Subject: six-axis arm for our cell builders

We supply builders of small welding and laser-cutting cells. They keep asking for a six-axis robot arm with its own floor stand, ready to bolt in. We expect to take 1,000 a year and can pay about 12,000 dollars each, without control cabinet or cutting head.

The arm must carry a 5 kg tool, centred 55 mm ahead of the tool flange, through 3 g stops. It must reach 1,444 mm from the base axis to the wrist centre. We need 120°/s on the three main axes and 280°/s on the three at the wrist, at least 300° of swing about the base, and 100° of tool tilt each way. An 18 kg wire feeder rides on the upper arm at up to 2 g; its foot takes two M8 screws 105 mm apart. At full reach, a reversal may lose 0.5 mm at the tool. Plan on 20,000 hours among weld spatter and grinding dust. If power fails, the arm must stay where it is.

Our tables want the arm's foot 450 mm above the floor. The stand's feet must fit a 900 mm square, and arm and stand together may weigh 400 kg. Some builders use their own plinth, so keep our three M16 bolts: one 200 mm ahead of the base axis, two 175 mm behind it and 202 mm to each side. Tools fit ISO 9409-1-40-4-M6. Our 1.2 kg cutting head takes four M5 on 68 × 38 mm.

Our cabinet has six 230 V servo drives, three of 6.5 A peak and three of 2.7 A, and reads positions over RS-485. Twelve user signals and air at 8 bar must reach the upper arm.

You cast and machine in your own shop. We know that you have no gear grinder and no bevel gear machine, so keep outside work small.

# The design

**What hangs on the shoulder**

I estimate 35 kg for the upper arm with its motors and 15 kg for the lower arm. With feeder and tool, 58 kg hangs on the elbow. A 600 mm lower arm leaning 70°, with the wrist centre 720 mm along and 120 mm above the elbow, reaches 150 + 564 + 730 = 1,444 mm. There the arm tilts the base with about 0.7 kN m. I allow 1.5 kN m for a hard stop.

**Keeping the third motor off the elbow**

A motor at the elbow is the simplest drive for axis 3. But the motor and its last wheel alone weigh about 12 kg, which costs axis 2 another 12 × 9.81 × 0.564 = 66 N m, and their case adds more. So the motor stays at the shoulder and works through a 220 mm crank and a 600 mm rod. Crank, rod, elbow levers and lower arm form a parallelogram, so crank torque arrives at the elbow one to one.

The rod works hardest with the arms 70° from square: 700 / (0.22 × cos 70°) = 9.3 kN. That bends its 25 mm upper pin to about 190 MPa, so the pin is heat-treated alloy steel.

**One gear train, three times**

Axis 2 must hold about 360 N m and axis 3 about 130 N m. Axis 1 swings roughly 60 kg m². One bought 1 kW motor of 3.18 N m serves all three through 144.3:1: 3.18 × 144.3 × 0.94 = 430 N m. The drives' 6.5 A limit sets the peak at 700 N m. At 3,000 rpm the joint turns at 125°/s. Axis 1 reaches full speed in about 0.3 s at rated torque, rotor inertia aside.

Bought precision reducers would be smaller and need no setting, but three of them would take too much of the price. I use three spur stages with the same tooth counts at each joint. The last mesh carries 700 / 0.108 = 6.5 kN on a 24 mm face of module 2, about 450 MPa at the tooth root, so the gears are case-hardened.

At rated torque, the last pinion's outer bearing sees up to 3.1 kN at 127 rpm. A ball bearing of 17 × 40 × 12 mm would last about 4,000 h. A roller bearing of the same size, rated 17 kN, lasts about 38,000 h.

**Taking out play without a gear grinder**

Hardening distorts teeth, so a gear maker must grind these flanks. That is outside work I can't avoid. The pinion shafts stand in bushes 0.2 mm eccentric, which are turned to set each mesh and held by retaining compound. The motor slides to set the first mesh. At 0.01 mm a mesh, 0.13 mrad is left at the joint.

**Springs beside the lower arm**

Without help, axis 2 would spend 360 of its 430 N m just holding still at full lean. Two tension springs of 6.3 N/mm stretch 139 mm there, on a lever of 168 mm: 2 × 876 × 0.168 = 294 N m. A heavier counterweight would add to what axis 1 must swing.

**A sunk motor in the base**

One bolted crossed roller bearing carries the shoulder. The tilting moment counts as a radial load of 2 × 1.5 / 0.178 = 17 kN, against 135 kN static. The axis 1 motor stands behind it, where the crank swings over when the arm faces the rear and leans back. I put this motor's first wheel below the second, on a short pinion shaft of its own. The motor then stands in a drained basin with its top 223 mm above the foot, and the rod's eye clears it by about 9 mm.

**Three motors for a slim wrist**

Motors at the wrist would make it bulky just where it enters a fixture. Three 300 W motors sit behind the elbow instead. Belts drive the tube (axis 4, 17.8:1) and two concentric shafts inside it (axes 5 and 6, 30:1 each). The ratio can't go higher: with all three axes at 280°/s, motor 6 already turns at 2,975 rpm. The tilt housing swings between two cheeks of a fork.

A full tool needs 5 × 9.81 × 0.14 = 7 N m on axis 5, which is rated 15 N m and peaks at 23. Axis 4 peaks at 30 N m. The bevel gears are bought as lapped pairs.

**Iron below, aluminium above**

At 1,000 a year, sand patterns pay and die-casting tools don't. Base, turntable and gear cases are grey iron, which is cheap and stiff where mass does little harm. Lower arm, elbow housing and fork are A356, since the main axes have to swing them. Crank and rod take reversing pull, so they are ductile iron. The castings get 2° of draft in general and 3 mm of stock on machined faces. Above the crank's slot, the lower arm is a 7 mm walled box with only two short windows at the back, because a long opening would let it twist.

The stand is welded from 4 mm hollow section. That keeps it near 100 kg. Its feet reach out to both sides.

**Cables through the middle**

One harness, tested on the bench, rises through a 60 mm sleeve in axis 1, so 340° of swing only twists it. It branches at the shoulder, is clipped inside the lower arm and loops behind the elbow. Signals and air end at the feeder bracket. A board in the base reads the six resolvers.

**Putting it together and looking after it**

On the pinion shafts of axes 1 to 3, the bearing rings are pressed on at the bench by their own faces. Base and turntable are joined first. The right gear case, the lower arm, the crank with its rod and the left gear case follow in that order. The upper arm is built as a unit and hung on two elbow journals. The springs go on with the arm upright, where they pull only 40 N each. On site the stand is anchored first.

Oil plugs, grease nipples and plugged belt windows can be reached from outside. The axis 1 stop pin is soft steel: it bends in an overrun and is replaced.

**Check against the brief**

- Reach: met, 1,444 mm.
- Payload: 5 kg is held with 7 of 15 N m. The tilting parts weigh about 2.2 kg, centred 25 mm ahead of axis 5, so a 3 g stop takes 3 × 9.81 × (5 × 0.14 + 2.2 × 0.025) = 22.2 N m. A peak of 22 N m would just miss that; 23 meets it if your 3 g includes the weight. If not, a downward stop takes 4 g, or 29.6 N m: missed, and the idlers and cross shafts need larger bearings. Which do you mean? At 23 N m the cross shaft's pinion carries 23 / 4 / 0.0085 = 676 N on a 7 mm face of module 1, about 320 MPa at the tooth root, and its bevel wheel 23 / 4 / 0.022 = 261 N on 5 mm, about 180 MPa. Both push the shaft the same way, from either side of its bearings, so the outer bearing sees only about 0.7 kN, against 0.83 kN static. The idler's bearing takes the force of two meshes, 2 × 676 N = 1.35 kN, against 1.37 kN static, and allows no higher peak.
- Speeds: met on each main axis alone, 125°/s, and at the wrist, 280°/s with all three axes turning together. Missed when axes 2 and 3 turn the same way at once: the crank then limits their sum to 125°/s. For 240°/s, or 40 rpm, the crank would need its own gear train of 3,000 / 40 = 75:1, with about half the torque. Do your builders need that?
- Swing and tilt: met, 340° and ±115°.
- Feeder: M8 holes 105 mm apart, met; 360 N to be tested.
- Lost motion: about 0.3 mm vertically and 0.2 mm sideways by calculation. To be tested, and it depends on the ground flanks.
- 20,000 hours: met at the last pinions' bearings, missed at three smaller sorts, to be tested elsewhere. The small bearings of the wrist's cross shafts worry me most: their centres are 5 mm apart, with a gear overhung on each side. At 15 N m and full speed they last about 4,500 h, and the idlers' about 11,000 h. The second pinions' ball bearings, rated 7 kN, carry 1.04 kN at 560 rpm and last about 9,000 h. All three miss at steady rated torque: they need larger bearings, unless your duty cycle proves lighter.
- Dust and spatter: lip seals, sealed bearings and a closed connector box; to be tested.
- Power failure: every motor has a spring-applied brake; holding to be tested. One release button for all six would let the whole arm drop, so a hand box with a guarded spring-return button for each brake comes with the arm. It is wired to the six brake leads in the cabinet, where a diode ahead of each keeps the button's current from the other five through their common supply. Each button frees one axis; what that axis carries still needs a prop.
- Stand: met, 450 mm high, feet within 550 × 810 mm.
- Mass: about 327 kg estimated, under 400.
- Bolt pattern (200 mm ahead, 175 behind, 202 to each side), tool flange (four M6 on 40 mm), head (four M5 on 68 × 38 mm), drives (peaks of 6.5 and 2.7 A), twelve signals and air (10 bar fittings): met. RS-485 is wired to the board, and to be tested with your cabinet.
- Price: not costed; it must be set against your 12,000 dollars before release. The shared motor and gear train, sand castings and welded stand serve it.

Two more points stay open. With axes 2 and 3 both at +70° the wrist would meet the base, so the controller must bar that corner. Can yours? The feeding of the turntable casting is still unproven: its risers must be worked out and a trial casting cut up first.

The model that follows leaves out the hand box, which belongs at the cabinet. Nor does it have the crank's faster gear train or the larger bearings, which wait for your answers.

design.py (build123d, millimetres) builds the pieces and their assembly, and ends with product, the parts list, where each made piece names the folder of its shop programs. Its other words: bodies: what moves as one, the first standing still; joins: how the copies of a body hold; joints: a tree, each at 0 in the pose drawn; loops: pins that close a linkage; couples: gears, screws, belts and cables; springs: their two ends; order: each copy with the way it comes from, and how far; show: about six seconds of the product at work; stands: false if it is held, hung or bolted down; mounted: what a wall, door or bench holds; yearly: how many are made in a year; spec: the ratings, loads, sizes and flows of such a product; drives: what moves each axis; tools: tool points with their payload; harnesses: wires and cables with their ends, holds and runs, cut to length; tolerances: datums, sizes and fits that matter, by piece. Part 1 of 4:

FILE: design.py
"""Six-axis arc-welding arm (5 kg, 1444 reach) with a parallel rod, on a welded pedestal, carrying a cutting head."""
import math
from functools import cache

from build123d import *


# ---------------------------------------------------------------- axes and pose
SHOULDER_X, SHOULDER_Z = 150, 475
LOWER_ARM, ELBOW_RISE, FOREARM, FLANGE_X, CRANK = 600, 120, 720, 85, 220
LEAN, DROOP, TILT = 20, 53, -53  # axis 2 from upright, axis 3 below level, axis 5 from the tube

# ---------------------------------------------------------------- workshop sizes
DRAFT, STOCK, LEAD_IN = 2, 3, 0.5
TIGHT, FIRM, SNUG, PLAY, EASY = 0.05, 0.03, 0.01, 0.04, 0.16  # shrink fit; large and small bearing seats; clearance of turned and of milled spigots
PITCH = {3: 0.5, 4: 0.7, 5: 0.8, 6: 1, 8: 1.25, 10: 1.5, 12: 1.75, 16: 2}
GLUE, FILM = 0.1, 0.02  # play for retaining compound: in a drilled seat, and in one that must centre
SLOT_PLAY, SLOT_TRAVEL = 0.02, 1  # of an ISO 2338 m6 dowel across its slot, and each way along it
DOWEL_POSITION = 0.015  # diameter of the zone for round dowel holes that lie near each other
FINE = 1.5  # pitch of plugs, glands and ring nuts
CLEAR = {3: 3.4, 4: 4.5, 5: 5.5, 6: 6.6, 8: 9, 10: 11, 12: 13.5, 16: 18}
RADIAL_BEARINGS = {"608": (8, 22, 7), "688": (8, 16, 5), "6000": (10, 26, 8), "6004": (20, 42, 12), "6201": (12, 32, 10),
                   "NJ203": (17, 40, 12), "6800": (10, 19, 5), "6805": (25, 37, 7), "6806": (30, 42, 7), "7004": (20, 42, 12),
                   "3203": (17, 40, 17.5), "3005": (25, 47, 16), "61818": (90, 115, 13), "61820": (100, 125, 13)}
DOUBLE_ROW = ("3203", "3005")
ECCENTRIC = 0.2  # throw of the bushes and pins by which the meshes are set
BUSHES = {"Third": (46, 40, 12), "Second": (38, 32, 10), "Cross": (24, 19, 10)}  # outside, bore, width
BUSH_SLOT, PIN_SLOT = (4, 1.5), (2, 1.5)  # width and depth, for the setting tools
MARK_D, MARK_DEPTH, NIPPLE_THREAD = 3, 2, 8
TAPER_BEARINGS = {"32916": (80, 110, 20, 16), "32005": (25, 47, 15, 11.5)}
UP, DOWN = (Align.CENTER, Align.CENTER, Align.MIN), (Align.CENTER, Align.CENTER, Align.MAX)


def polar(radius, angle, centre=(0, 0)):
    return centre[0] + radius * math.cos(math.radians(angle)), centre[1] + radius * math.sin(math.radians(angle))


def ring_of(radius, count, first=0):
    return [polar(radius, first + 360 * k / count) for k in range(count)]


def four(x, y):
    return [(x, -y), (x, y), (-x, y), (-x, -y)]


def corners(x0, x1, y0, y1, r):
    """The corner circles of a rounded rectangle, anticlockwise."""
    return [(x1 - r, y0 + r, r), (x1 - r, y1 - r, r), (x0 + r, y1 - r, r), (x0 + r, y0 + r, r)]


def centres(stage):
    module, pinion, wheel = stage
    return module * (pinion + wheel) / 2


def ring_seat(d):
    """The bore that grips the outer ring of a small bearing."""
    return d - (SNUG if d < 30 else 2 * SNUG)


def bush_seats(shafts):
    """Each seat lies beside its shaft, so that turning the bush moves the pinion toward the wheel that it drives."""
    return [polar(ECCENTRIC, math.degrees(math.atan2(y - v, x - u)) + 90, (x, y)) for (u, v), (x, y) in zip([(0, 0), shafts[0]], shafts)]


def dowel_slot(d, dowel, other):
    """The end circles of a lid's slot. It points at the dowel in the round hole, so that their distance needn't be close."""
    angle = math.degrees(math.atan2(other[1] - dowel[1], other[0] - dowel[0]))
    return [(*polar(s * SLOT_TRAVEL, angle, dowel), (d + SLOT_PLAY) / 2) for s in (1, -1)]


def corner_angle(a, b, opposite):
    return math.degrees(math.acos((a ** 2 + b ** 2 - opposite ** 2) / (2 * a * b)))


def belt_centres(length, small, large):
    free, step = length - BELT_PITCH * (small + large) / 2, BELT_PITCH * (large - small) / math.pi
    return round((free + math.sqrt(free ** 2 - 2 * step ** 2)) / 4, 1)


# ---------------------------------------------------------------- pedestal
PEDESTAL_H, PEDESTAL_X, TOP_SIDE, TOP_T = 450, 40, 500, 20
LEG, LEG_AT, RAIL_W, TUBE_WALL, TUBE_CORNER, LOW_RAIL_Z = 100, 190, 80, 4, 8, 160
FOOT_W, FOOT_L, FOOT_T, FOOT_OUT, ANCHOR_AT = 170, 280, 12, 75, 95
LEG_L, RAIL_L = PEDESTAL_H - TOP_T - FOOT_T, 2 * LEG_AT - LEG

# ---------------------------------------------------------------- gear train of axes 1, 2 and 3, 144.3 : 1
# Heights are measured along the shafts, from the middle of the arm.
FIRST, SECOND, THIRD = (0.8, 20, 103), (1.5, 17, 75), (2, 17, 108)  # module, pinion, wheel
# The meshes are set from the joint outward: two by their eccentric bushes, the last by sliding the motor. At 0.01 each, 0.45 arcmin is left at the joint.
# Hardened flanks are to be ground to ISO 1328 class 4 by a gear maker; the shop has no gear grinder and hobs them to the finished size
BACKLASH = 0.005  # off the teeth of each gear, as set
CASE_BACK, CASE_FLOOR, LOW_SEAT, JOINT, COVER_FLOOR, COVER_FACE, MOTOR_FACE, CAP_FACE = 76, 84, 87, 134, 155, 163, 166, 188
SHAFT_END, SEAL_FACE, FOOT_FACE, FOOT_OUTSIDE, BOLT_SEAT = 55, 66, 74, 116, 158
INNER_CUP, OUTER_CUP, SHIM, END_FLOAT = 79, 162, 0.5, 0.2  # the shim is picked for preload; the pinion shafts float
FIRST_WHEEL = [(84, 119, 131)], [(17, 119, 131)]  # outside and bore as (diameter, from, to[, end diameter])
SECOND_WHEEL = [(115.5, 90, 104)], [(22, 90, 104)]
SECOND_PINION = [(12 + SNUG, 77, LOW_SEAT), (17, LOW_SEAT, 89), (28.5, 89, 105), (21, 105, 119), (17 + TIGHT, 119, JOINT), (12 + SNUG, JOINT, 144)], []
# On axis 1 a short second pinion stands on its head, with the first wheel below the second. The motor sinks with that wheel, and the crank swings over it
SHORT_PINION = [(12 + SNUG, 92, 102), (17, 102, 103), (28.5, 103, 119), *SECOND_PINION[0][-2:]], []
TURNOVER = 208  # a height on the short pinion and its height in the train add up to this
SHORT_SEATS, SUNK_FACE = (TURNOVER - JOINT, TURNOVER - SHORT_PINION[0][0][2]), 125  # in place of LOW_SEAT, JOINT and MOTOR_FACE
THIRD_PINION = [(17 + SNUG, 75, LOW_SEAT), (22 + TIGHT, LOW_SEAT, 104), (28, 104, 106), (38, 106, 132), (23, 132, JOINT), (17 + SNUG, JOINT, 146)], []
FIRST_KEY, SECOND_KEY = (5, 12, 126, 5.5), (6, 14, 96, 7.5)  # width, length, place, floor from the axis
WHEEL_RIM = (220, 107, 131)
SEAL_LEAD, SEAL_TRACK, SEAL_DEPTH = 75, 79.9, 2.5  # a 20 degree lead-in to DIN 3760; the bearing passes over the track without touching
OUTPUT_WHEEL = ([(SEAL_LEAD, SHAFT_END, 59), (SEAL_LEAD, 59, 66, SEAL_TRACK), (SEAL_TRACK, 66, INNER_CUP), (80 + TIGHT, INNER_CUP, 99),
                 (90, 99, 107), WHEEL_RIM, (90, 131, 142), (80 + TIGHT, 142, 166)], [(32, SHAFT_END, 166)])
SLEW_WHEEL = [(SEAL_LEAD, 88, 95, SEAL_TRACK), (SEAL_TRACK, 95, 107), WHEEL_RIM, (158, 131, 168), (115 - PLAY, 168, 174)], [(68, 88, 174)]
SHAFT_SCREWS, SHAFT_DOWELS, DOWEL_FLOOR = ring_of(29, 6), ring_of(29, 3, 30), SHAFT_END + 14  # the dowels alone bear 700 N m at 102 MPa of shear

# ---------------------------------------------------------------- base
BASE_R, BASE_REAR, BASE_PARTING, SKIRT_TOP, NECK_R, NECK_TOP, BASE_WALL = 225, -395, 25, 108, 136, 148, 10
BOX_HALF, BOX_FRONT, BOX_TOP, WELL_FLOOR, FOOT_TOP = 170, -202, 178, 114, 40
SLOPE = Plane(origin=(-348, 0, 130), x_dir=(0, -1, 0), z_dir=(-1, 0, 1))  # seat of the connector plate
PLATE_SCREWS, PLATE_THREAD = [(x, y) for x in (-130, 0, 130) for y in (-54, 54)], 8.5
POWER_AT, SIGNAL_AT, USER_AT, AIR_AT = (62, 0), (-112, 0), (-14, 0), (128, 0)
SLEW_DROP = -46  # height of the axis 1 gear train's zero in the base
SLEW_SHAFTS = [(-centres(THIRD), 0), (-centres(THIRD) - centres(SECOND), 0), (-centres(THIRD) - centres(SECOND) - centres(FIRST), 0)]
SLEW_SEATS = bush_seats(SLEW_SHAFTS)
SLEW_BORE, SLEW_OD, SLEW_SEAT, SLEW_TOP = 115, 240, 122, 150  # crossed roller bearing
SLEW_PILOT = SLEW_OD + 0.1  # the last mesh is set after the ring is screwed down
SLEW_INNER_SCREWS, SLEW_OUTER_SCREWS = ring_of(69.5, 12, 15), ring_of(108.5, 12, 15)
PAN, PAN_FACE, PAN_PARTING, PAN_FLANGE = [(0, 0, 143), (-225, 0, 60)], SHORT_SEATS[1] + SLEW_DROP, 57, 46
PAN_SCREWS = [polar(133, a) for a in (0, 55, 110, -55, -110)] + [(x, s * y) for x, y in ((-135, 89), (-222, 55)) for s in (1, -1)]
PAN_DOWELS, PAN_SCREW_SEAT = [polar(133, 28), (-185, -70)], PAN_FLANGE + 2
GEAR_ROOF, TUB_FLOOR, TUB_BORE, PINION_HOLE = JOINT + SLEW_DROP, 30, 86, 24  # the first wheel and the motor's pinion run in the pan's tub
SLEW_PAD, PAD_HALF, BASIN_DRAIN, BASIN_DRAIN_D = SUNK_FACE + SLEW_DROP, 48, (-195, 83), 7  # the motor's basin drains ahead of the bulkhead
BASIN_FLOOR, SLEW_MOTOR_PAD = SLEW_PAD + STOCK, corners(SLEW_SHAFTS[2][0] - PAD_HALF, SLEW_SHAFTS[2][0] + PAD_HALF, -PAD_HALF, PAD_HALF, 10)
PAN_SLOT = dowel_slot(6, *PAN_DOWELS)  # the round hole is the one beside the pinions
FRONT_BOLT, REAR_BOLTS, STOP_PIN_X = (200, 0), [(-175, 202), (-175, -202)], 188
STOP_PIN, STOP_BOSS = (18, 88, 185), 128  # diameter, foot, top; the top of its boss
NUT_POCKET, NUT_POCKET_FLOOR = corners(-28, 28, FOOT_TOP, 80, 11), 180
BASE_TOOLING = [(-190, 143), (-190, -143)]  # hold the casting on the mill
OIL_FILL, FILL_FACE, OIL_DRAIN, DRAIN_FACE = (-168, 48), 133, (-88, 30), 28  # axis 1 is drained through a hole in the pedestal
EARTH_AT, EARTH_FACE = (-275, -74), 100  # bare boss in the connector box
GROMMETS, BASE_CLIP, BASE_CLIP_FACE = [(-236, 73), (-260, 63)], (-105, -150), 45
FLOOR_SCREWS = [(x, y) for x in (-375, -245) for y in (-152, 152)]
BULKHEAD_X, BULKHEAD_T, BULKHEAD_HOLE = -213, 12, (124, 48)
BULKHEAD, BASIN_NOTCH = [(45, 24), (158, 24), (157, 91), (71, 91), (71, 47), (45, 47)], (99, 73)
BOARD_L, BOARD_W, BOARD_T, BOARD_AT, BOARD_HOLES = 130, 80, 1.6, (-335, 72), four(60, 35) + [(0, 35), (0, -35)]
BOARD_PLUGS = {"J1": (13, -24), "J2": (-12, 16), "J3": (-46, 16), "J4": (38, -26), "J5": (-48, -24)}
BATTERY_AT, BATTERY_HOLES = (-362, -70), [(0, -37), (0, 37)]

# ---------------------------------------------------------------- shoulder
TABLE_PARTING, TABLE_LEDGE, TABLE_TOP, TOWER_CLIPS = 166, 187, 285, [(-77, -64), (-77, 64)]
TOWER_SILL = 222  # the crank swings over it
TAIL_ANGLE, CASE_R, TAIL_R, TAIL_AT, MOTOR_AT = 220, 135, 85, 205, 218
CASE = [(0, 0, CASE_R), (*polar(TAIL_AT, TAIL_ANGLE), TAIL_R)]
SPAN = MOTOR_AT - centres(THIRD)
KINK = corner_angle(SPAN, centres(SECOND), centres(FIRST))
CASE_SHAFTS = [polar(centres(THIRD), TAIL_ANGLE), polar(centres(SECOND), TAIL_ANGLE - KINK, polar(centres(THIRD), TAIL_ANGLE)), polar(MOTOR_AT, TAIL_ANGLE)]
CASE_SEATS, PAD_BACKS = bush_seats(CASE_SHAFTS), (67, 68)
COVER_SCREWS = [polar(124, a) for a in (134, 92, 50, 8, -34)] + [(22, -127), (-90, -181), (-213, -180), (-176, -31), (-132, 29)]
COVER_DOWELS, COVER_DOWEL_FLOOR = [polar(124, 71), (-160, -205)], JOINT + 12
COVER_SLOT = dowel_slot(6, *COVER_DOWELS[::-1])  # the round hole is the one beside the output bearing
FOOT_SCREWS, FOOT_DOWELS = [(-210, -264), (-150, -264), (-90, -264), (-80, -226), (-212, -230)], [(-180, -264), (-120, -264)]
OIL_PLUGS = [(-51, 85), (95, -25), (-125, -181)]  # fill, level and drain
EYE_SCREWS, MOTOR_PAD = [(-20, 158), (4, 158)], 126
CASE_TOOLING = [(-32, -195), (8, -158)]  # hold the casting on the mill
SPRING_ANCHOR, SPRING_LUG_BACK, SPRING_FACE, SPRING_Y = (0, 168), 72, 95, 103
STOP_R, LUG_ANGLE, LUG_FACE = 122, 70, 66  # a lug on the lower arm's left side meets a sleeved pin at 72 degrees each way
ARM_STOPS, CASE_CLIP, CLIP_FACE = [polar(STOP_R, LUG_ANGLE + s * 84) for s in (1, -1)], (-128, -150), 44
MAIN_MOTOR, WRIST_MOTOR = (90, 144, 80, 100), (60, 118, 50, 70)  # square, length, spigot, screw circle
MOTOR_SEAT, BELT_TAKE_UP = MAIN_MOTOR[2] + 0.8, 1.5  # a main motor slides in its seat to set its mesh, a wrist motor in its slots to tighten its belt

# ---------------------------------------------------------------- lower arm, rod, springs
ARM_ROWS = [(50, -66, 80, 54), (100, -30, 85, 54), (150, -10, 86, 54), (200, -5, 86, 53), (250, -4, 86, 52), (300, -4, 86, 51),
            (350, -4, 86, 50), (400, -3, 86, 49), (450, -3, 86, 48), (500, -5, 83, 45), (550, -15, 54, 41), (600, -28, 32, 39)]  # height, rear, front, half width
HUB_SEAT = SEAL_LEAD + PLAY
ARM_WALL, HUB_R, HUB_FACE, CHEEK_INSIDE, CHEEK_OUTSIDE, HEAD_R, HEAD_FACE = 7, 102, 58, 42, 56, 38, 42
ELBOW_CUP, ELBOW_SEAL = 20, 36
TABLE_EARTH, ARM_EARTH, ELBOW_EARTH = (-45, -64), (19, 158), (14, -8)
ARM_CLIP_FACE, ARM_CLIPS, ARM_BUFFER = 66, [(-7, 158), (-4, 340)], (88, 0, 474)  # the buffer meets the upper arm's nose
ROD_BUFFER = (-35, 0, 396)  # meets the rod's upper eye at 68 degrees, well before the dead centre
ARM_WINDOWS = [(312, 368), (424, 510)]  # foot and top: to reach the clip, and the harness's way out; the closed back bears the torsion
ROD_EYES, ROD_HALF, ROD_FACE, ROD_BEARING, TOP_BEARING, PIN_THREAD, WASHER_SEAT = (28, 32), 17, 11, 8.75, 8, 20, 68
ROD_WEB, ROD_TOOLING = 4, [(70, 0), (LOWER_ARM - 70, 0)]  # the holes hold the casting on the mill
CRANK_PIN_END, ROD_PIN_END, ABUTMENT = 37.5, WASHER_SEAT - 0.5, 22  # the shoulders touch the inner rings only
CRANK_PIN = [(ABUTMENT, -12, -ROD_BEARING), (17, -ROD_BEARING, CRANK_PIN_END)], []
# The pin is plain between the levers: 190 MPa of bending at the peak rod force of 9.3 kN.
ROD_PIN = [(17, -ROD_PIN_END, -61.5), (25, -61.5, 61.5), (17, 61.5, ROD_PIN_END)], []
ROD_SPACER = [(30, TOP_BEARING, 62)], [(25.2, TOP_BEARING, 62)]
SPRING_OD, SPRING_WIRE, SPRING_COILS, SPRING_FREE, SPRING_SEAT = 56, 7, 33, 330, 48
EYE_FLAT, EYE_HALF, EYE_END, HOOK_PIN = 36, 7.9, 112, SPRING_SEAT + (SPRING_WIRE + 10) / 2
SPRING_EYE, HOOK_SLOT = ([(22, -16, -10, 32), (32, -10, 22), (32, 22, 40, 41), (41, 40, EYE_END)], []), [(SPRING_SEAT, 0, 4.5), (EYE_END + 6, 0, 4.5)]
GUIDE_ROD, GUIDE_TUBE, GUIDE_WALL, GUIDE_Y = (8, 66, 340), (11, 90, 318), 1.4, 12  # they keep the spring from whipping
ELBOW_AT = polar(LOWER_ARM, 90 - LEAN)
SPRING_SPAN = math.dist(SPRING_ANCHOR, ELBOW_AT)
SPRING_LENGTH = SPRING_SPAN - 2 * SPRING_SEAT

# ---------------------------------------------------------------- elbow and upper arm; x runs along the tube from the elbow
EAR_INSIDE, EAR_FACE, LEVER_T, JOURNAL_D = 45, 62, 10, 48
LEVER_SCREWS = [(-42, 16), (-42, -16), (-70, 0)]
JOURNAL_END, TAB_WASHER, TAB_SLOT = 84, 1.25, (6, 71, 20)  # width, start, floor from the axis
JOURNAL = ([(25 + FIRM, ELBOW_CUP, 35), (29.5, 35, 38.5, 32), (32, 38.5, 44), (JOURNAL_D - FILM, 44, 69), (45, 69, JOURNAL_END)],
           [(13, ELBOW_CUP, 50), (26, 50, 64), (30, 64, JOURNAL_END)])
ELBOW_CAP = [(30, 72, JOURNAL_END), (68, JOURNAL_END, 87), (68, 87, SPRING_FACE, 28)], []
JOURNAL_RELIEF, CAP_RELIEF = (42.6, 69, 71.5), (27.6, JOURNAL_END - 2.5, JOURNAL_END)
GEAR_BOX = [(0, -40, 37), (64, -38, 34), (64, 38, 34), (0, 40, 37), (-64, 38, 34), (-64, -38, 34)]  # about the tube
BELT_BOX = [(83, -27, 14), (64, 38, 33), (0, 40, 36), (-64, 38, 33), (-83, -27, 14)]
HOOD = [(84, -40, 20), (84, 16, 20), (18, 60, 20), (-18, 60, 20), (-84, 16, 20), (-84, -40, 20)]
HOUSING_BACK, NOSE_END, BELT_FLOOR, BELT_RIM, MOTOR_PLATE_T, HOOD_GAP, HOOD_T = -22, 195, -31, -84, 8, 50, 5
REAR_BEARING_X, FRONT_BEARING_X, BACK_FOOT = -2, 181, 41
BELT_CASE_SCREWS, BELT_CASE_DOWELS, MOTOR_PLATE_SCREWS = four(79, 20), [(-80, 0), (80, 0)], [(87, 48), (-87, 48), (26, -34), (-26, -34)]
BELT_CASE_SLOT = dowel_slot(5, *BELT_CASE_DOWELS)  # the round hole is the one beside the pinion
FELT_RING, FELT_FLOOR = (100, 80), -25
BELT_WINDOWS, BELT_WINDOW_D, BELT_WALL, ROLL_WINDOW, ROLL_WINDOW_D = [(56, -59), (-56, -59)], 36, 41, (50, 52), 28
ELBOW_CLIP, BRACKET_CLIP = (-6, -58), (38, 90)
BRACKET_FACE, BRACKET_FLOOR, BRACKET_OUTSIDE, BRACKET_SCREWS = 68, 104, 110, [(58, 102), (135, 102)]
OUTLET_X, OUTLET_Y, OUTLET_Z, EQUIPMENT_X = (185, 215), 90, (60, 35), (95, 200)
BELT_PITCH, BELT_W, PULLEY_W, MOTOR_TEETH, ROLL_TEETH, SHAFT_TEETH = 3, 9, 13, 16, 40, 60
ROLL = (1, 17, 121)  # axis 4; its pinions are graded by tooth thickness and picked for the mesh
BELT_LENGTHS, ROLL_MOTOR_Z = {"Roll belt": 201, "Shaft belt": 255}, 44
ROLL_BELT, SHAFT_BELT = (belt_centres(length, MOTOR_TEETH, count) for length, count in zip(BELT_LENGTHS.values(), (ROLL_TEETH, SHAFT_TEETH)))
ROLL_PINION_AT = polar(centres(ROLL), 90 - corner_angle(centres(ROLL), ROLL_MOTOR_Z, ROLL_BELT))
WRIST_MOTORS = {4: (0, ROLL_MOTOR_Z), 5: (SHAFT_BELT, 0), 6: (-SHAFT_BELT, 0)}
FRONT_BELT_X, REAR_BELT_X, ROLL_FLAT, FLAT = -54.5, -68.5, -54, 0.7
ROLL_PINION = [(10 + SNUG, -75, HOUSING_BACK), (13, HOUSING_BACK, -17), (19, -17, -3.5), (13, -3.5, -2), (10, -2, 8)], []
ROLL_WHEEL = [(123, -16, -4), (97, -4, REAR_BEARING_X)], [(89, -16, REAR_BEARING_X)]
ROLL_KEY = (5, 10, -9, 42.6)
TUBE_END, WRIST_BACK, TUBE_PIN_X = 586, -126, 574
ARM_TUBE = ([(89 + TIGHT, -23, REAR_BEARING_X), (90, REAR_BEARING_X, 194), (97, 194, 197), (100, 197, 400), (100, 400, TUBE_END, 92)],
            [(81.6, -23, 564), (84, 564, TUBE_END)])
TUBE_GROOVE, FLANGE_GROOVE, MITRE_GROOVE = (86.8, -17.1, -16), (18.4, 31, 33), (9.6, 12.3, 13.4)  # for a spiral ring, a thread's relief, DIN 471
TUBE_FLANGE = [(84 + TIGHT + FIRM, 566, TUBE_END), (92, TUBE_END, 594), (58 - PLAY, 594, 597)], [(36, 566, 581), (42 + FILM, 581, 597)]
OUTER_SHAFT = [(20, -61, 608)], [(16 + FILM, -61, -56), (14, -56, 603), (16 + FILM, 603, 608)]
INNER_SHAFT = (8, -82, 623)
OUTER_FLATS, INNER_FLATS = (-40, 593), (-61, 608)  # each runs out to the shaft's end

# ---------------------------------------------------------------- wrist; x runs from the wrist centre
WRIST_PINION, WRIST_IDLER, WRIST_WHEEL = 17, 41, 68  # module 1
BEND_BEVELS, TURN_BEVELS, MITRES = (1, 24, 48), (1, 16, 32), (1.5, 24, 24)
MITRE_FACE, MITRE_BORE, MITRE_BACK = 8, 39, 24  # at the peak of 10 N m: 176 MPa at the roots, 930 on the flanks
BEVEL_SCREW_AT = 38.5
IDLER_X = -(WRIST_WHEEL + WRIST_IDLER) / 2
CROSS_X = IDLER_X - (WRIST_IDLER + WRIST_PINION) / 2
FORK_SIDE, FORK_GAP, FORK_CROTCH, POCKET_FLOOR, FORK_FACE, WRIST_COVER_T = [(0, 0, 43), (-84, 0, 27)], 29, -54, 39, 49, 3
FORK_SCREWS, FORK_SCREW_SEAT, WRIST_COVER_SCREWS = four(14, 34), -72, [(x, s * z) for x, z in ((-35, 29), (-89, 17)) for s in (1, -1)]
TILT_HALF, TILT_FRONT, RETAINER_T, RETAINER_SCREWS = 28, 56, 10, four(21, 21)
BEND_SCREWS, BEND_DOWEL = ring_of(8, 3), polar(8, 180)
CROSS_SHAFT = [(10 + SNUG, 12, POCKET_FLOOR), (12.5, POCKET_FLOOR, 40), (19, 40, 48)], []
IDLER = [(43, 40, 47)], [(22 + FILM, 40, 47)]
IDLER_PIN = [(10, 32, POCKET_FLOOR), (12, POCKET_FLOOR, 40), (8.5, 40, FORK_FACE - 0.1), (7, FORK_FACE - 0.1, FORK_FACE + WRIST_COVER_T)], []
IDLER_RELIEF, CROSS_SEAT = (7.4, 40, 41), (CROSS_X, ECCENTRIC)
IDLER_SEAT = 8, IDLER_RELIEF[2], IDLER_PIN[0][2][2]
GREASE_WAY = (4, 26, 46.5)  # width, reach, floor: from the cover's plug, under the thrust washer, toward the teeth
THRUST_WASHER = 0.95  # picked to leave 0.05 behind the wheels and cross shafts, which their bevel gears push outward
BEND_WHEEL = [(25, 25, POCKET_FLOOR), (28, POCKET_FLOOR, 40), (70, 40, 48)], []
TURN_WHEEL = [(10 - PLAY, 10.5, TILT_HALF), (17.5, TILT_HALF, 32), (25, 32, POCKET_FLOOR), (28, POCKET_FLOOR, 40), (70, 40, 48)], []
TOOL_FLANGE = [(10, 13.5, MITRE_BACK + SHIM), (20, MITRE_BACK + SHIM, TILT_FRONT), (25, TILT_FRONT, 72), (50, 72, FLANGE_X)], [(25, 79, FLANGE_X)]  # ISO 9409-1-40-4-M6
TOOL_SCREWS, TOOL_DOWEL, ADAPTER_T, HEAD_SCREWS, HEAD_X = ring_of(20, 4, 45), (0, 20), 14, four(34, 19), 140
ADAPTER, ADAPTER_SPIGOT = corners(-41, 41, -26, 26, 8), 4

# ---------------------------------------------------------------- service points, as (mouth, way out) on each piece
# Two marks face each other across each joint at its zero. They give the motor's turn; the resolver's stored angle gives the rest.
LEFT, LUG_WAY = (0, 1, 0), polar(1, LUG_ANGLE)
ZERO_MARKS = {"Base": ((0, NECK_R - 0.5, 142.5), LEFT), "Turntable": ((0, NECK_R - 2, 160), LEFT),
              "Left gear case": ((*polar(CASE_R + 2, 180 - LUG_ANGLE), 87), (-LUG_WAY[0], LUG_WAY[1], 0)),
              "Lower arm lug": ((LUG_WAY[0] * (STOP_R + 14), 60, LUG_WAY[1] * (STOP_R + 14)), (LUG_WAY[0], 0, LUG_WAY[1])),
              "Lower arm cheek": ((1.5 - HUB_R, 46, 0), (-1, 0, 0)), "Crank": ((HUB_R + 3, 0, 37), (0, 0, 1)),
              "Elbow housing": ((NOSE_END - 5, 66, ELBOW_RISE), LEFT), "Arm tube": ((50, 0, NOSE_END + 8), (1, 0, 0)),
              "Wrist fork": ((43.6, FORK_GAP + 4, 0), (1, 0, 0)), "Tilt housing": ((48, TILT_HALF, 0), LEFT),
              "Bearing retainer": ((TILT_HALF - 0.5, 0, RETAINER_T / 2), (1, 0, 0)), "Tool flange": ((25, 0, 76), (1, 0, 0))}
GREASE_PORTS = {"Elbow": ((-HEAD_R, 0, LOWER_ARM), (-1, 0, 0), 21),  # the last is the depth
                "Roll gears": ((-10, 98, ELBOW_RISE + 37), LEFT, 34), "Roll drain": ((-10, 98, ELBOW_RISE - 32), LEFT, 46),
                "Bevel gears": ((-100, 0, -45.7), (0, 0, -1), 21), "Mitre gears": ((16, 0, -TILT_HALF), (0, 0, -1), 13)}


# ================================================================ features
def outline(circles, inset=0):
    """The taut line round circles (x, y, r), which are given anticlockwise."""
    circles = [(x, y, r - inset) for x, y, r in circles]
    if len(circles) == 1:
        return Wire.make_circle(circles[0][2], Plane(origin=(*circles[0][:2], 0)))
    pairs = list(zip(circles, circles[1:] + circles[:1]))
    normals = [math.degrees(math.atan2(b[1] - a[1], b[0] - a[0]) - math.acos((a[2] - b[2]) / math.dist(a[:2], b[:2]))) for a, b in pairs]
    edges = []
    for (a, b), before, after in zip(pairs, normals[-1:] + normals, normals):
        middle = before + (after - before) % 360 / 2
        edges.append(Edge.make_three_point_arc(*(polar(a[2], angle, a) for angle in (before, middle, after))))
        edges.append(Edge.make_line(polar(a[2], after, a), polar(b[2], after, b)))
    return Wire(edges)


def block(circles, start, end, edge=0, inset=0, draft=DRAFT, on=Plane.XY):
    """A cast body that narrows by its draft from start to end, where its edge is rounded."""
    lean = abs(end - start) * math.tan(math.radians(draft))
    if len(circles) == 1 and draft:
        x, y, r = circles[0]
        body = Solid.make_cone(r - inset, r - inset - lean, abs(end - start), Plane(origin=(x, y, start), z_dir=(0, 0, end - start)))
    elif draft:
        body = Solid.make_loft([Pos(0, 0, start) * outline(circles, inset), Pos(0, 0, end) * outline(circles, inset + lean)], ruled=True)
    else:
        body = Solid.extrude(Face(Pos(0, 0, start) * outline(circles, inset)), (0, 0, end - start))
    if edge:
        body = body.fillet(edge, body.faces().sort_by(Axis.Z)[-1 if end > start else 0].edges())
    return on.location * body


def parted(circles, low, parting, high, edge=0, **words):
    """The two halves of a cast body, drafted both ways from the parting."""
    return [block(circles, parting, end, edge, **words) for end in (low, high)]


def bosses(points, radius, start, end, edge=0, **words):
    return [block([(x, y, radius)], start, end, edge, **words) for x, y in points]


def holes(points, d, start, end, on=Plane.XY):
    add(bosses(points, d / 2, start, end, draft=0, on=on), mode=Mode.SUBTRACT)


def countersinks(points, d, mouth, start, end, on=Plane.XY):
    add([on.location * Solid.make_cone(mouth / 2, d / 2, (mouth - d) / 2, Plane(origin=(x, y, start), z_dir=(0, 0, end - start))) for x, y in points], mode=Mode.SUBTRACT)


def seats(points, d, start, end, on=Plane.XY):
    """Bores with a lead-in at their mouths."""
    holes(points, d, start, end, on)
    countersinks(points, d, d + 2 * LEAD_IN, start, end, on)


def tapped(points, d, start, end, on=Plane.XY):
    """Blind threads; the tap drill goes two pitches further."""
    holes(points, d, start, end, on)
    holes(points, d - PITCH[d], end, end + math.copysign(2 * PITCH[d], end - start), on)


def pockets(point, bush, mouth, floor):
    """The blind seat of an eccentric bush, relieved under its bearing's inner ring."""
    outside, bore, _ = BUSHES[bush]
    seats([point], outside + FILM, mouth, floor)
    holes([point], bore - 7, floor, floor + math.copysign(1, floor - mouth))


def groove(ends, width, floor, top, on=Plane.XY):
    add(block([(x, y, width / 2) for x, y in ends], floor, top, draft=0, on=on), mode=Mode.SUBTRACT)


def zero_mark(name):
    mouth, out = ZERO_MARKS[name]
    holes(MIDDLE, MARK_D, 1, -MARK_DEPTH, Plane(origin=mouth, z_dir=out))


def port_plane(name):
    mouth, out, _ = GREASE_PORTS[name]
    return Plane(origin=mouth, z_dir=out)


def grease_port(name):
    holes(MIDDLE, 6, 1, -NIPPLE_THREAD, port_plane(name))
    holes(MIDDLE, 6 - PITCH[6], 0, -GREASE_PORTS[name][2], port_plane(name))


def half_section(steps):
    """The (r, z) corners of a turned piece, with a lead-in on each square outside corner."""
    outside, inside = ([p for d, z0, z1, *cone in side for p in ((d / 2, z0), ((cone or [d])[0] / 2, z1))] for side in steps)
    low, high = outside[0][1], outside[-1][1]
    if not inside or inside[0][1] > low:
        inside = [(0, low), (0, inside[0][1] if inside else high)] + inside
    points = list(dict.fromkeys(outside + inside[::-1]))
    section = []
    for a, b, c in zip(points[-1:] + points, points, points[1:] + points[:1]):
        before, after = Vector(b) - Vector(a), Vector(c) - Vector(b)
        if b[0] and before.normalized().cross(after.normalized()).Z > 0.99 and min(before.length, after.length) > 2 * LEAD_IN:
            section += [tuple(Vector(b) + way.normalized() * LEAD_IN)[:2] for way in (-before, after)]
        else:
            section.append(b)
    return section


def revolved(points):
    return Solid.revolve(Face(Wire.make_polygon([(r, 0, z) for r, z in points])), 360, Axis.Z)


def turned(steps):
    add(revolved(half_section(steps)))


def sleeve(outside, inside, start, end):
    return revolved([(inside / 2, start), (outside / 2, start), (outside / 2, end), (inside / 2, end)])


def slab(x0, x1, y0, y1, z0, z1):
    return Solid.make_box(x1 - x0, y1 - y0, z1 - z0, Plane(origin=(x0, y0, z0)))


def teeth(module, count, start, end):
    """Cuts 20 degree involute teeth in a blank; one tooth stands on +x."""
    pitch_r = module * count / 2
    base_r, root_r, top_r = pitch_r * math.cos(math.radians(20)), pitch_r - 1.25 * module, pitch_r + 1.1 * module
    involute = lambda r: math.tan(math.acos(base_r / r)) - math.acos(base_r / r)
    half = lambda r: math.degrees((math.pi / 2 - BACKLASH / module) / count + involute(pitch_r) - involute(max(r, base_r)))
    foot_r = max(base_r, root_r)
    steps = 4 if count < 50 else 2
    flank, edges = [foot_r + (top_r - foot_r) * (k / steps) ** 1.4 for k in range(steps + 1)], []
    for k in range(count):
        at = lambda r, side, tooth=k: polar(r, 360 * tooth / count + side * half(r))
        for side in (-1, 1):
            edges += [Edge.make_three_point_arc(*(at(r, side) for r in flank[i:i + 3])) for i in range(0, steps, 2)]
            if foot_r > root_r:
                edges.append(Edge.make_line(at(root_r, side), at(foot_r, side)))
        edges += [Edge.make_line(at(top_r, -1), at(top_r, 1)), Edge.make_line(at(root_r, 1), at(root_r, -1, k + 1))]
    gaps = Face(Wire.make_circle(top_r + 1), [Wire(edges)])
    extrude(Pos(0, 0, start) * gaps, end - start, dir=(0, 0, 1), mode=Mode.SUBTRACT)


def key_shape(key, height):
    width, length, place, floor = key
    return block([(0, place + s * (length - width) / 2, width / 2) for s in (-1, 1)], floor, floor + height, draft=0, on=Plane.YZ)


def keyway_top(key, height):
    return key[3] + height + 0.3


def keyway(key, height):
    add(slab(0, keyway_top(key, height), -key[0] / 2, key[0] / 2, key[2] - 20, key[2] + 20), mode=Mode.SUBTRACT)


def flat(d, start, end):
    """The driving flat of a shaft, on +x."""
    add(slab(d / 2 - FLAT, d, -d, d, start, end), mode=Mode.SUBTRACT)


def d_bore(d, start, end):
    add(sleeve(d, 0, start, end) - slab(d / 2 - FLAT, d, -d, d, start, end), mode=Mode.SUBTRACT)


def faced(height, keep, on=Plane.XY):
    split(bisect_by=on.offset(height), keep=keep)


def cast(casting):
    """Starts a piece from its casting: the skin less the cores."""
    skin, *cores = casting
    add(skin)
    for core in cores:
        add(core, mode=Mode.SUBTRACT)


def motor_screws(motor, centre=(0, 0), turn=0):
    return [polar(motor[3] / 2, turn + 45 + 90 * k, centre) for k in range(4)]


SIDE = Plane.XZ  # seen from the arm's right; heights run toward -y
ALONG = Plane.YZ  # seen from the front; heights run along +x
TUBE = Plane(origin=(0, 0, ELBOW_RISE), x_dir=(0, 1, 0), z_dir=(1, 0, 0))
LYING = Plane(origin=(0, 0, 0), x_dir=(0, 0, 1), z_dir=(1, 0, 0))  # a shaft on its side, with its flat or keyway up
MIDDLE = [(0, 0)]


# ================================================================ pedestal
def make_pedestal_top():
    with BuildPart() as top:
        with BuildSketch():
            with Locations((PEDESTAL_X, 0)):
                RectangleRounded(TOP_SIDE, TOP_SIDE, 10)
        extrude(amount=TOP_T)
        holes([FRONT_BOLT, *REAR_BOLTS], 16, 0, TOP_T)
        holes([OIL_DRAIN], 36, 0, TOP_T)
    return top.part


def hollow_section(width, height, length):
    with BuildPart() as tube:
        with BuildSketch():
            RectangleRounded(width, height, TUBE_CORNER)
            RectangleRounded(width - 2 * TUBE_WALL, height - 2 * TUBE_WALL, TUBE_CORNER - TUBE_WALL, mode=Mode.SUBTRACT)
        extrude(amount=length)
        holes([(0, length / 2)], 5, 0, height, SIDE)  # vent for welding
    return tube.part


def make_pedestal_leg():
    return hollow_section(LEG, LEG, LEG_L)


def make_pedestal_rail():
    return hollow_section(RAIL_W, LEG, RAIL_L)


def make_pedestal_foot():
    with BuildPart() as foot:
        with BuildSketch():
            RectangleRounded(FOOT_W, FOOT_L, 8)
        extrude(amount=FOOT_T)
        holes([(0, ANCHOR_AT)], CLEAR[16], 0, FOOT_T)
    return foot.part


# ================================================================ base
def base_dome(inset):
    with BuildPart() as dome:
        with BuildSketch(Plane.XZ) as section:
            Polygon((0, BASE_PARTING), (BASE_R - inset, BASE_PARTING), (BASE_R - 3 - inset, SKIRT_TOP - inset), (NECK_R - 6, 140 - inset), (0, 140 - inset), align=None)
            fillet(section.vertices().sort_by(Axis.X)[-2], 9)
        revolve(axis=Axis.Z)
    return dome.part


@cache
def base_casting():
    """A bell with a connector box behind it, on three feet. The axis 1 motor stands in a basin, in a well of the box."""
    box, link = corners(BASE_REAR, BOX_FRONT, -BOX_HALF, BOX_HALF, 26), corners(-300, -90, 2 - BOX_HALF, BOX_HALF - 2, 26)
    well, front_foot = corners(-294, -150, -52, 108, 12), corners(164, BASE_R - 3, -40, 40, 16)
    basin, wheel_room = corners(-292, -186, -49, 90, 12), [(0, 0, 114), (*OIL_FILL, 12), (*SLEW_SHAFTS[0], 30)]
    with BuildPart() as skin:
        add(block(box, BASE_PARTING, BOX_TOP, 8))
        faced(0, Keep.BOTTOM, SLOPE)
        add(block(well, WELL_FLOOR, BOX_TOP + 5, draft=-DRAFT), mode=Mode.SUBTRACT)
        add([base_dome(0), block(link, BASE_PARTING, 100, 8), block([(0, 0, NECK_R)], 120, NECK_TOP, 3)])
        add(block(basin, BASIN_FLOOR, 125, draft=-DRAFT), mode=Mode.SUBTRACT)
        add([*bosses([(STOP_PIN_X, 0)], 23, 100, STOP_BOSS, 2), *bosses([OIL_FILL], 14.5, 110, FILL_FACE + STOCK)])
        add(block(front_foot, BASE_PARTING, -STOCK))
        for x, y in REAR_BOLTS:
            add(parted([(x, y, 27), (x + 14, y * 0.86, 36)], -STOCK, BASE_PARTING, FOOT_TOP + 2))
    with BuildPart() as core:
        add(parted(box, -25, BASE_PARTING, BOX_TOP - BASE_WALL, 5, inset=BASE_WALL))
        faced(-12, Keep.BOTTOM, SLOPE)
        add(block(well, WELL_FLOOR - BASE_WALL, BOX_TOP, inset=-BASE_WALL, draft=-DRAFT), mode=Mode.SUBTRACT)
        add([base_dome(BASE_WALL), block([(0, 0, BASE_R - BASE_WALL)], BASE_PARTING, -25), *parted(link, -25, BASE_PARTING, 90, 5, inset=BASE_WALL)])
        add(block(corners(-376, -313, -146, 146, 12), 70, 190))  # connector window
        add([block(basin, BASIN_FLOOR - BASE_WALL, WELL_FLOOR, inset=-BASE_WALL, draft=-DRAFT), block(SLEW_MOTOR_PAD, SLEW_PAD, PAN_FACE + 2)], mode=Mode.SUBTRACT)
        add([block(PAN, 145, PAN_FACE - STOCK, inset=-3), block(corners(164, 240, -40, 40, 16), BASE_PARTING, 135), block(front_foot, BASE_PARTING, -STOCK)], mode=Mode.SUBTRACT)
        add([*bosses(FLOOR_SCREWS, 13, BASE_PARTING, 50, 4), *bosses([BASE_CLIP], 12, 125, BASE_CLIP_FACE), *bosses([EARTH_AT], 14, 172, EARTH_FACE - STOCK)], mode=Mode.SUBTRACT)
        add([block(wheel_room, PAN_FACE - 5, GEAR_ROOF, 3), block([(0, 0, 90)], 70, 125, draft=0), block([(0, 0, SLEW_OD / 2 - STOCK)], SLEW_SEAT + STOCK, 185)])
    return skin.part, core.part


def make_base():
    (third, second), motor = SLEW_SEATS, SLEW_SHAFTS[2]
    with BuildPart() as base:
        cast(base_casting())
        faced(0, Keep.TOP)
        holes(BASE_TOOLING, CLEAR[8], 85, 105)
        add(block(PAN, PAN_FACE - STOCK - 1, PAN_FACE, inset=-1, draft=0), mode=Mode.SUBTRACT)
        add(block(SLEW_MOTOR_PAD, SLEW_PAD, BASIN_FLOOR, draft=0), mode=Mode.SUBTRACT)
        seats(MIDDLE, SLEW_PILOT, NECK_TOP, SLEW_SEAT)
        tapped(SLEW_OUTER_SCREWS, 8, SLEW_SEAT, SLEW_SEAT - 18)
        pockets(third, "Third", GEAR_ROOF, GEAR_ROOF + 12 + END_FLOAT)
        pockets(second, "Second", PAN_FACE, PAN_FACE + 10 + END_FLOAT)
        motor_seat(motor, SLEW_PAD, PAN_FACE)
        tapped(PAN_SCREWS, 8, PAN_FACE, PAN_FACE + 15)
        holes(PAN_DOWELS, 6, PAN_FACE, PAN_FACE + 12)
        holes([FRONT_BOLT, *REAR_BOLTS], CLEAR[16], 0, FOOT_TOP + 5)
        holes(REAR_BOLTS, 34, FOOT_TOP, FOOT_TOP + 5)
        add(block(NUT_POCKET, NUT_POCKET_FLOOR, BASE_R + 5, draft=0, on=ALONG), mode=Mode.SUBTRACT)
        seats([(STOP_PIN_X, 0)], STOP_PIN[0] + GLUE, STOP_BOSS, STOP_PIN[1])
        holes(GROMMETS, 14, BASIN_FLOOR + 1, BASIN_FLOOR - BASE_WALL - 1)
        holes([BASIN_DRAIN], BASIN_DRAIN_D, BASIN_FLOOR, BASIN_FLOOR - BASE_WALL)
        tapped(FLOOR_SCREWS, 5, BASE_PARTING, BASE_PARTING + 12)
        tapped([BASE_CLIP], 5, BASE_CLIP_FACE, BASE_CLIP_FACE + 12)
        holes([EARTH_AT], 25, EARTH_FACE - STOCK, EARTH_FACE)
        tapped([EARTH_AT], 5, EARTH_FACE, EARTH_FACE + 12)
        holes([OIL_FILL], 30, FILL_FACE, FILL_FACE + STOCK)
        holes([OIL_FILL], 16, FILL_FACE, FILL_FACE - 15)
        holes([OIL_FILL], 16 - FINE, FILL_FACE, GEAR_ROOF)
        tapped(PLATE_SCREWS, 5, 0, -PLATE_THREAD, SLOPE)
        zero_mark("Base")
    return base.part


def make_stop_pin():
    """Soft steel: it yields at 9 kN, takes the 130 J of an overrun at full speed by bending 22 degrees, and is then replaced."""
    with BuildPart() as pin:
        turned(([STOP_PIN], []))
    return pin.part


def motor_seat(centre, face, inside, turn=0):
    """Spigot bore with room for the O-ring, a hole for the pinion, and four threads."""
    seats([centre], MOTOR_SEAT, face, face - 4.6)
    holes([centre], PINION_HOLE, face, inside)
    tapped(motor_screws(MAIN_MOTOR, centre, turn), 6, face, face - 11)


@cache
def gear_pan_casting():
    third, second, motor = SLEW_SHAFTS
    sump, tub, web = [(*third, 71), (*second, 34)], [(*second, 50), (*motor, 19)], [(0, 0, 30), (*third, 30)]
    with BuildPart() as skin:
        add([*parted(PAN, PAN_FLANGE, PAN_PARTING, PAN_FACE + STOCK), block(sump, 50, 33, 8), block(tub, 50, TUB_FLOOR - 4, 3), block(web, 50, 38)])
        add([*bosses(MIDDLE, 60, 50, 35, 3), *bosses([third], 31, 35, 21, 4), *bosses([second], 26, 28, 12.5, 4), *bosses([OIL_DRAIN], 14, 35, DRAIN_FACE - STOCK)])
    with BuildPart() as core:
        add([*parted(PAN, 53, PAN_PARTING, 97, 3, inset=27), block(sump, 60, 40, 3, inset=7), block(tub, 60, TUB_FLOOR + STOCK, 3, inset=9)])
        add(bosses(MIDDLE, 56, 30, 55), mode=Mode.SUBTRACT)
        add(bosses(MIDDLE, 38, 60, 15))
    return skin.part, core.part

def make_gear_pan():
    """Oil pan of axis 1, with the lower bearings of its two pinion shafts"""
    (third, second), motor = SLEW_SEATS, SLEW_SHAFTS[2]
    with BuildPart() as pan:
        cast(gear_pan_casting())
        faced(PAN_FACE, Keep.BOTTOM)
        seats(MIDDLE, 100, 55, 45)
        holes(MIDDLE, 84, 45, 38)
        pockets(third, "Third", 40, LOW_SEAT + SLEW_DROP - 12)
        holes([second], TUB_BORE, PAN_FACE, TUB_FLOOR)
        holes([motor], PINION_HOLE, PAN_FACE, TUB_FLOOR)
        pockets(second, "Second", TUB_FLOOR, SHORT_SEATS[0] + SLEW_DROP - 10)
        holes(PAN_SCREWS, CLEAR[8], PAN_FACE, PAN_FLANGE)
        holes(PAN_SCREWS, 15, PAN_FLANGE - 1, PAN_SCREW_SEAT)
        holes(PAN_DOWELS[1:], 6, PAN_FACE, PAN_FLANGE)
        add(block(PAN_SLOT, PAN_FACE, PAN_FLANGE, draft=0), mode=Mode.SUBTRACT)
        holes([OIL_DRAIN], 30, DRAIN_FACE - STOCK, DRAIN_FACE)
        holes([OIL_DRAIN], 16, DRAIN_FACE, 41)
    return pan.part


CABLE_SLEEVE = [(71, 34.5, 38), (84 + 2 * TIGHT, 38, 41.5), (66, 41.5, 196)], [(68, 34.5, 38.5, 60), (60, 38.5, 196)]


def make_cable_sleeve():
    """Keeps the harness off the turning wheel; its collar is shut in between the pan and that wheel"""
    with BuildPart() as guide:
        turned(CABLE_SLEEVE)
    return guide.part


BOARD_POSTS = [(BOARD_AT[0] - y, BOARD_AT[1] + x) for x, y in BOARD_HOLES]
BATTERY_SCREWS = [(BATTERY_AT[0] + x, BATTERY_AT[1] + y) for x, y in BATTERY_HOLES]
POWER_SCREWS = [(POWER_AT[0] + x, y) for x, y in four(41.5, 16)]
SHEET = 4


def make_floor_plate():
    with BuildPart() as plate:
        add(block(corners(BASE_REAR + 1, BULKHEAD_X + BULKHEAD_T + 1, 1 - BOX_HALF, BOX_HALF - 1, 25), 0, SHEET, draft=0))
        holes([SLEW_SHAFTS[1]], 56, 0, SHEET)  # round the pan's bearing boss
        holes(FLOOR_SCREWS, CLEAR[5], 0, SHEET)
        holes(BOARD_POSTS + BATTERY_SCREWS, 3, 0, SHEET)
    return plate.part


def bulkhead(right):
    """Sponge rubber, squeezed between base, gear pan and floor plate: it shuts the connector box against dust"""
    y, z = BULKHEAD_HOLE
    with BuildPart() as wall:
        with BuildSketch():
            Polygon(*BULKHEAD, align=None)
            if right:
                with Locations((y, z)):
                    Circle(12.5, mode=Mode.SUBTRACT)
                    Rectangle(1, z, align=(Align.CENTER, Align.MAX), mode=Mode.SUBTRACT)  # the harness is pushed in through this slit
            else:
                with Locations(BASIN_NOTCH):
                    Rectangle(*BASIN_NOTCH, align=(Align.MAX, Align.MIN), mode=Mode.SUBTRACT)
        extrude(amount=BULKHEAD_T)
    return wall.part


def make_right_bulkhead():
    return bulkhead(True)


def make_left_bulkhead():
    return bulkhead(False)


def make_connector_plate():
    with BuildPart() as plate:
        with BuildSketch():
            RectangleRounded(308, 124, 12)
            with Locations(POWER_AT):
                RectangleRounded(66, 35, 3, mode=Mode.SUBTRACT)  # cut-out of a size 10 B heavy-duty socket
        extrude(amount=SHEET)
        holes(PLATE_SCREWS, CLEAR[5], 0, SHEET)
        holes([SIGNAL_AT, USER_AT, AIR_AT], 16.2, 0, SHEET)
        holes(POWER_SCREWS, 4, 0, SHEET)
    return plate.part


def make_measurement_board():
    with BuildPart() as board:
        Box(BOARD_L, BOARD_W, BOARD_T, align=UP)
        holes(BOARD_HOLES, 3.2, 0, BOARD_T)
    return board.part


# ================================================================ shoulder
@cache
def turntable_casting():
    tower = [(84, -59, 21), (62, 0, 68), (84, 59, 21), (-68, 59, 21), (-68, -59, 21)]
    with BuildPart() as skin:
        add(block(tower, TABLE_PARTING, TABLE_TOP, draft=1.5))
        add(block([(70, -36, 19), (91, -26, 19), (91, 26, 19), (70, 36, 19), (-150, 36, 19), (-150, -36, 19)], TABLE_TOP + 1, 192, 8), mode=Mode.SUBTRACT)
        add(block(corners(60, 170, -46, 50, 10), TABLE_TOP + 1, TOWER_SILL, 5), mode=Mode.SUBTRACT)
        add(parted([(0, 0, NECK_R - 2)], SLEW_TOP + 4, TABLE_PARTING, 180, 4))
        add([block(corners(-92, 98, -122, 122, 24), TABLE_PARTING, TABLE_LEDGE, 5), block(corners(-92, 98, -122, 122, 24), TABLE_PARTING, 162)])
        add(parted([(-100, 0, 30), (-182, 0, 11)], 160, TABLE_PARTING, 184, 3))  # meets the stop pin
        add([*bosses(MIDDLE, 81, 156, SLEW_TOP - STOCK), *bosses(MIDDLE, SLEW_BORE / 2 + STOCK, SLEW_TOP, 144)])
        add(parted([(0, 0, 37)], 140, TABLE_PARTING, 200, draft=-3), mode=Mode.SUBTRACT)
    return [skin.part]


def make_turntable():
    on_tower = lambda points: [(x + SHOULDER_X, z + SHOULDER_Z) for x, z in points]
    with BuildPart() as table:
        cast(turntable_casting())
        add(sleeve(170, SLEW_BORE - PLAY, 140, SLEW_TOP), mode=Mode.SUBTRACT)
        tapped(SLEW_INNER_SCREWS, 8, SLEW_TOP, SLEW_TOP + 19)
        tapped([*TOWER_CLIPS, TABLE_EARTH], 5, TABLE_TOP, TABLE_TOP - 12)
        zero_mark("Turntable")
        for s in (1, -1):
            add(block(corners(-120, 150, TABLE_LEDGE + 2, 300, 5), s * FOOT_FACE, s * 90, draft=0, on=SIDE), mode=Mode.SUBTRACT)
            holes(on_tower(FOOT_SCREWS), 12, s * FOOT_FACE, s * 45, SIDE)
            holes(on_tower(FOOT_DOWELS), 10, s * FOOT_FACE, s * 45, SIDE)
    return table.part


@cache
def gear_case_casting(left=False):
    """An upright of the shoulder: a pear-shaped tray on a leaning foot, with the spring's lug on top."""
    third, second, _ = CASE_SHAFTS
    foot = [(-72, -272, 12), (34, -84, 40), (-190, -150, 45), (-222, -272, 12)]
    lug = [(SPRING_ANCHOR[0], 120, 22), (*SPRING_ANCHOR, 19)]
    with BuildPart() as room:
        add(block(CASE, JOINT + 4, CASE_FLOOR, 5, inset=8.5))
        add(bosses(COVER_SCREWS + COVER_DOWELS, 11, CASE_FLOOR - 1, JOINT + 5), mode=Mode.SUBTRACT)
        add([*bosses(MIDDLE, 64, 80, 97), *bosses([third], 31, 80, 86), *bosses([second], 27, 80, 86)], mode=Mode.SUBTRACT)
        if left:
            add(bosses(ARM_STOPS, 14, 80, 104), mode=Mode.SUBTRACT)
    with BuildPart() as skin:
        add([block(CASE, CASE_FLOOR, JOINT + STOCK, inset=-2), block(CASE, CASE_FLOOR, CASE_BACK, 6, inset=-2)])
        add([block(foot, CASE_FLOOR, FOOT_OUTSIDE, 6), block(foot, CASE_FLOOR, CASE_BACK + 1, 4)])
        add(block(corners(-230, -64, -281, -212, 10), CASE_FLOOR - 2, FOOT_FACE - STOCK))
        add(parted(lug, SPRING_LUG_BACK, CASE_FLOOR, SPRING_FACE + STOCK))
        add([*bosses(MIDDLE, 78, 78, SEAL_FACE - STOCK), *bosses([third], 31, 78, PAD_BACKS[0], 3), *bosses([second], 27, 78, PAD_BACKS[1], 3)])
        add(bosses(ARM_STOPS, 13, 82, FOOT_FACE - STOCK) if left else bosses([CASE_CLIP], 12, 78, CLIP_FACE))
        add(room.part, mode=Mode.SUBTRACT)
        add(parted([(0, 0, 46)], 60, CASE_FLOOR, 100, draft=-DRAFT), mode=Mode.SUBTRACT)
    return [skin.part]


def gear_case(left):
    third, second = CASE_SEATS
    with BuildPart() as case:
        cast(gear_case_casting(left))
        faced(JOINT, Keep.BOTTOM)
        holes(MIDDLE, 158, SEAL_FACE - STOCK, SEAL_FACE)
        add(slab(-240, -55, -290, -205, FOOT_FACE - STOCK, FOOT_FACE), mode=Mode.SUBTRACT)
        add(slab(-30, 30, CASE_R + 5, 200, SPRING_FACE, SPRING_FACE + STOCK), mode=Mode.SUBTRACT)
        seats(MIDDLE, 110 - FIRM, 97, INNER_CUP)
        seats(MIDDLE, 100, SEAL_FACE, INNER_CUP)
        pockets(third, "Third", 86, LOW_SEAT - 12)
        pockets(second, "Second", 86, LOW_SEAT - 10)
        tapped(COVER_SCREWS, 8, JOINT, JOINT - 19)
        holes(COVER_DOWELS, 6, JOINT, JOINT - 12)
        holes([SPRING_ANCHOR], 12, SPRING_FACE, 70)
        holes(FOOT_SCREWS, CLEAR[12], FOOT_FACE, FOOT_OUTSIDE)
        holes(FOOT_SCREWS, 20, FOOT_OUTSIDE, FOOT_OUTSIDE - 12)
        holes(FOOT_DOWELS, 10, FOOT_FACE, FOOT_OUTSIDE if left else FOOT_FACE + 17)
        holes(CASE_TOOLING, CLEAR[8], FOOT_FACE, FOOT_OUTSIDE)
        if left:
            holes(ARM_STOPS, 28, FOOT_FACE - STOCK, FOOT_FACE)
            seats(ARM_STOPS, 12 + FILM, FOOT_FACE, FOOT_FACE + 23)
            tapped(CARRIER_SCREWS, 6, SEAL_FACE, SEAL_FACE + 12)
            mirror(about=Plane.YZ, mode=Mode.REPLACE)
            zero_mark("Left gear case")
        else:
            tapped([CASE_CLIP], 5, CLIP_FACE, CLIP_FACE + 12)
    return case.part


def make_right_gear_case():
    return gear_case(False)


def make_left_gear_case():
    return gear_case(True)


@cache
def gear_cover_casting():
    third, second, motor = CASE_SHAFTS
    pad = [(*polar(48, TAIL_ANGLE + 45 + 90 * k, motor), 13) for k in range(4)]
    with BuildPart() as room:
        add(block(CASE, JOINT - 4, COVER_FLOOR, 4, inset=9))
        add(bosses(COVER_SCREWS + COVER_DOWELS, 10.5, COVER_FLOOR + 1, JOINT - 5), mode=Mode.SUBTRACT)
        add([*bosses(MIDDLE, 65, 160, 144), *bosses([third], 31, 160, JOINT - 5), *bosses([second], 27, 160, JOINT - 5)], mode=Mode.SUBTRACT)
        add(bosses(motor_screws(MAIN_MOTOR, motor, TAIL_ANGLE), 12, 160, 147), mode=Mode.SUBTRACT)
    with BuildPart() as skin:
        add([block(CASE, COVER_FLOOR, JOINT - STOCK, inset=-1), block(CASE, COVER_FLOOR, COVER_FACE, 7, inset=-1)])
        add(parted(corners(-34, 18, 110, 174, 9), 142, COVER_FLOOR, BOLT_SEAT))  # lug of the lifting eye
        add([*bosses(MIDDLE, 78, 160, CAP_FACE, 4, draft=18), *bosses([third], 29, 160, 178, 5, draft=10)])
        add([block(pad, 160, MOTOR_FACE + STOCK), *bosses(OIL_PLUGS, 14, 160, MOTOR_FACE + STOCK)])
        add(room.part, mode=Mode.SUBTRACT)
        add(parted([(0, 0, 46)], 140, COVER_FLOOR, 190, draft=-DRAFT), mode=Mode.SUBTRACT)
    return [skin.part]


def gear_cover(left):
    (third, second), motor = CASE_SEATS, CASE_SHAFTS[2]
    with BuildPart() as cover:
        cast(gear_cover_casting())
        faced(JOINT, Keep.TOP)
        holes([motor], MOTOR_PAD, MOTOR_FACE, MOTOR_FACE + STOCK)
        holes(OIL_PLUGS, 30, MOTOR_FACE, MOTOR_FACE + STOCK)
        seats(MIDDLE, 110 - FIRM, 144, OUTER_CUP + SHIM)
        holes(MIDDLE, 100, OUTER_CUP, CAP_FACE)
        seats(MIDDLE, 120, CAP_FACE, CAP_FACE - 12)
        pockets(third, "Third", JOINT, JOINT + 12 + END_FLOAT)
        pockets(second, "Second", JOINT, JOINT + 10 + END_FLOAT)
        motor_seat(motor, MOTOR_FACE, COVER_FLOOR - 1, TAIL_ANGLE)
        holes(COVER_SCREWS, CLEAR[8], JOINT, COVER_FACE)
        holes(COVER_SCREWS, 17, BOLT_SEAT, COVER_FACE)
        holes(COVER_DOWELS[:1], 6, JOINT, COVER_DOWEL_FLOOR)
        add(block(COVER_SLOT, JOINT, COVER_DOWEL_FLOOR, draft=0), mode=Mode.SUBTRACT)
        holes(OIL_PLUGS, 16, MOTOR_FACE, COVER_FLOOR - 1)
        holes(EYE_SCREWS, 10, BOLT_SEAT, 140)
        if left:
            mirror(about=Plane.YZ, mode=Mode.REPLACE)
    return cover.part


def make_right_gear_cover():
    return gear_cover(False)


def make_left_gear_cover():
    return gear_cover(True)


EYE_T = 8


def make_lifting_eye():
    with BuildPart() as eye:
        with BuildSketch() as plate:
            Polygon((-34, 144), (18, 144), (18, 182), (6, 226), (-58, 226), (-34, 180), align=None)
            Polygon((-22, 184), (5, 184), (-3, 215), (-39, 215), align=None, mode=Mode.SUBTRACT)
            fillet(plate.vertices(), 5)
        extrude(amount=EYE_T)
        holes(EYE_SCREWS, CLEAR[10], 0, EYE_T)
    return eye.part


CARRIER_PILOT = SEAL_FACE + SEAL_DEPTH - 0.1
CARRIER = ([(100 - FILM, HUB_FACE - 13, 60), (148, 60, SEAL_FACE), (100 - PLAY, SEAL_FACE, CARRIER_PILOT)], [(84, HUB_FACE - 13, CARRIER_PILOT)])
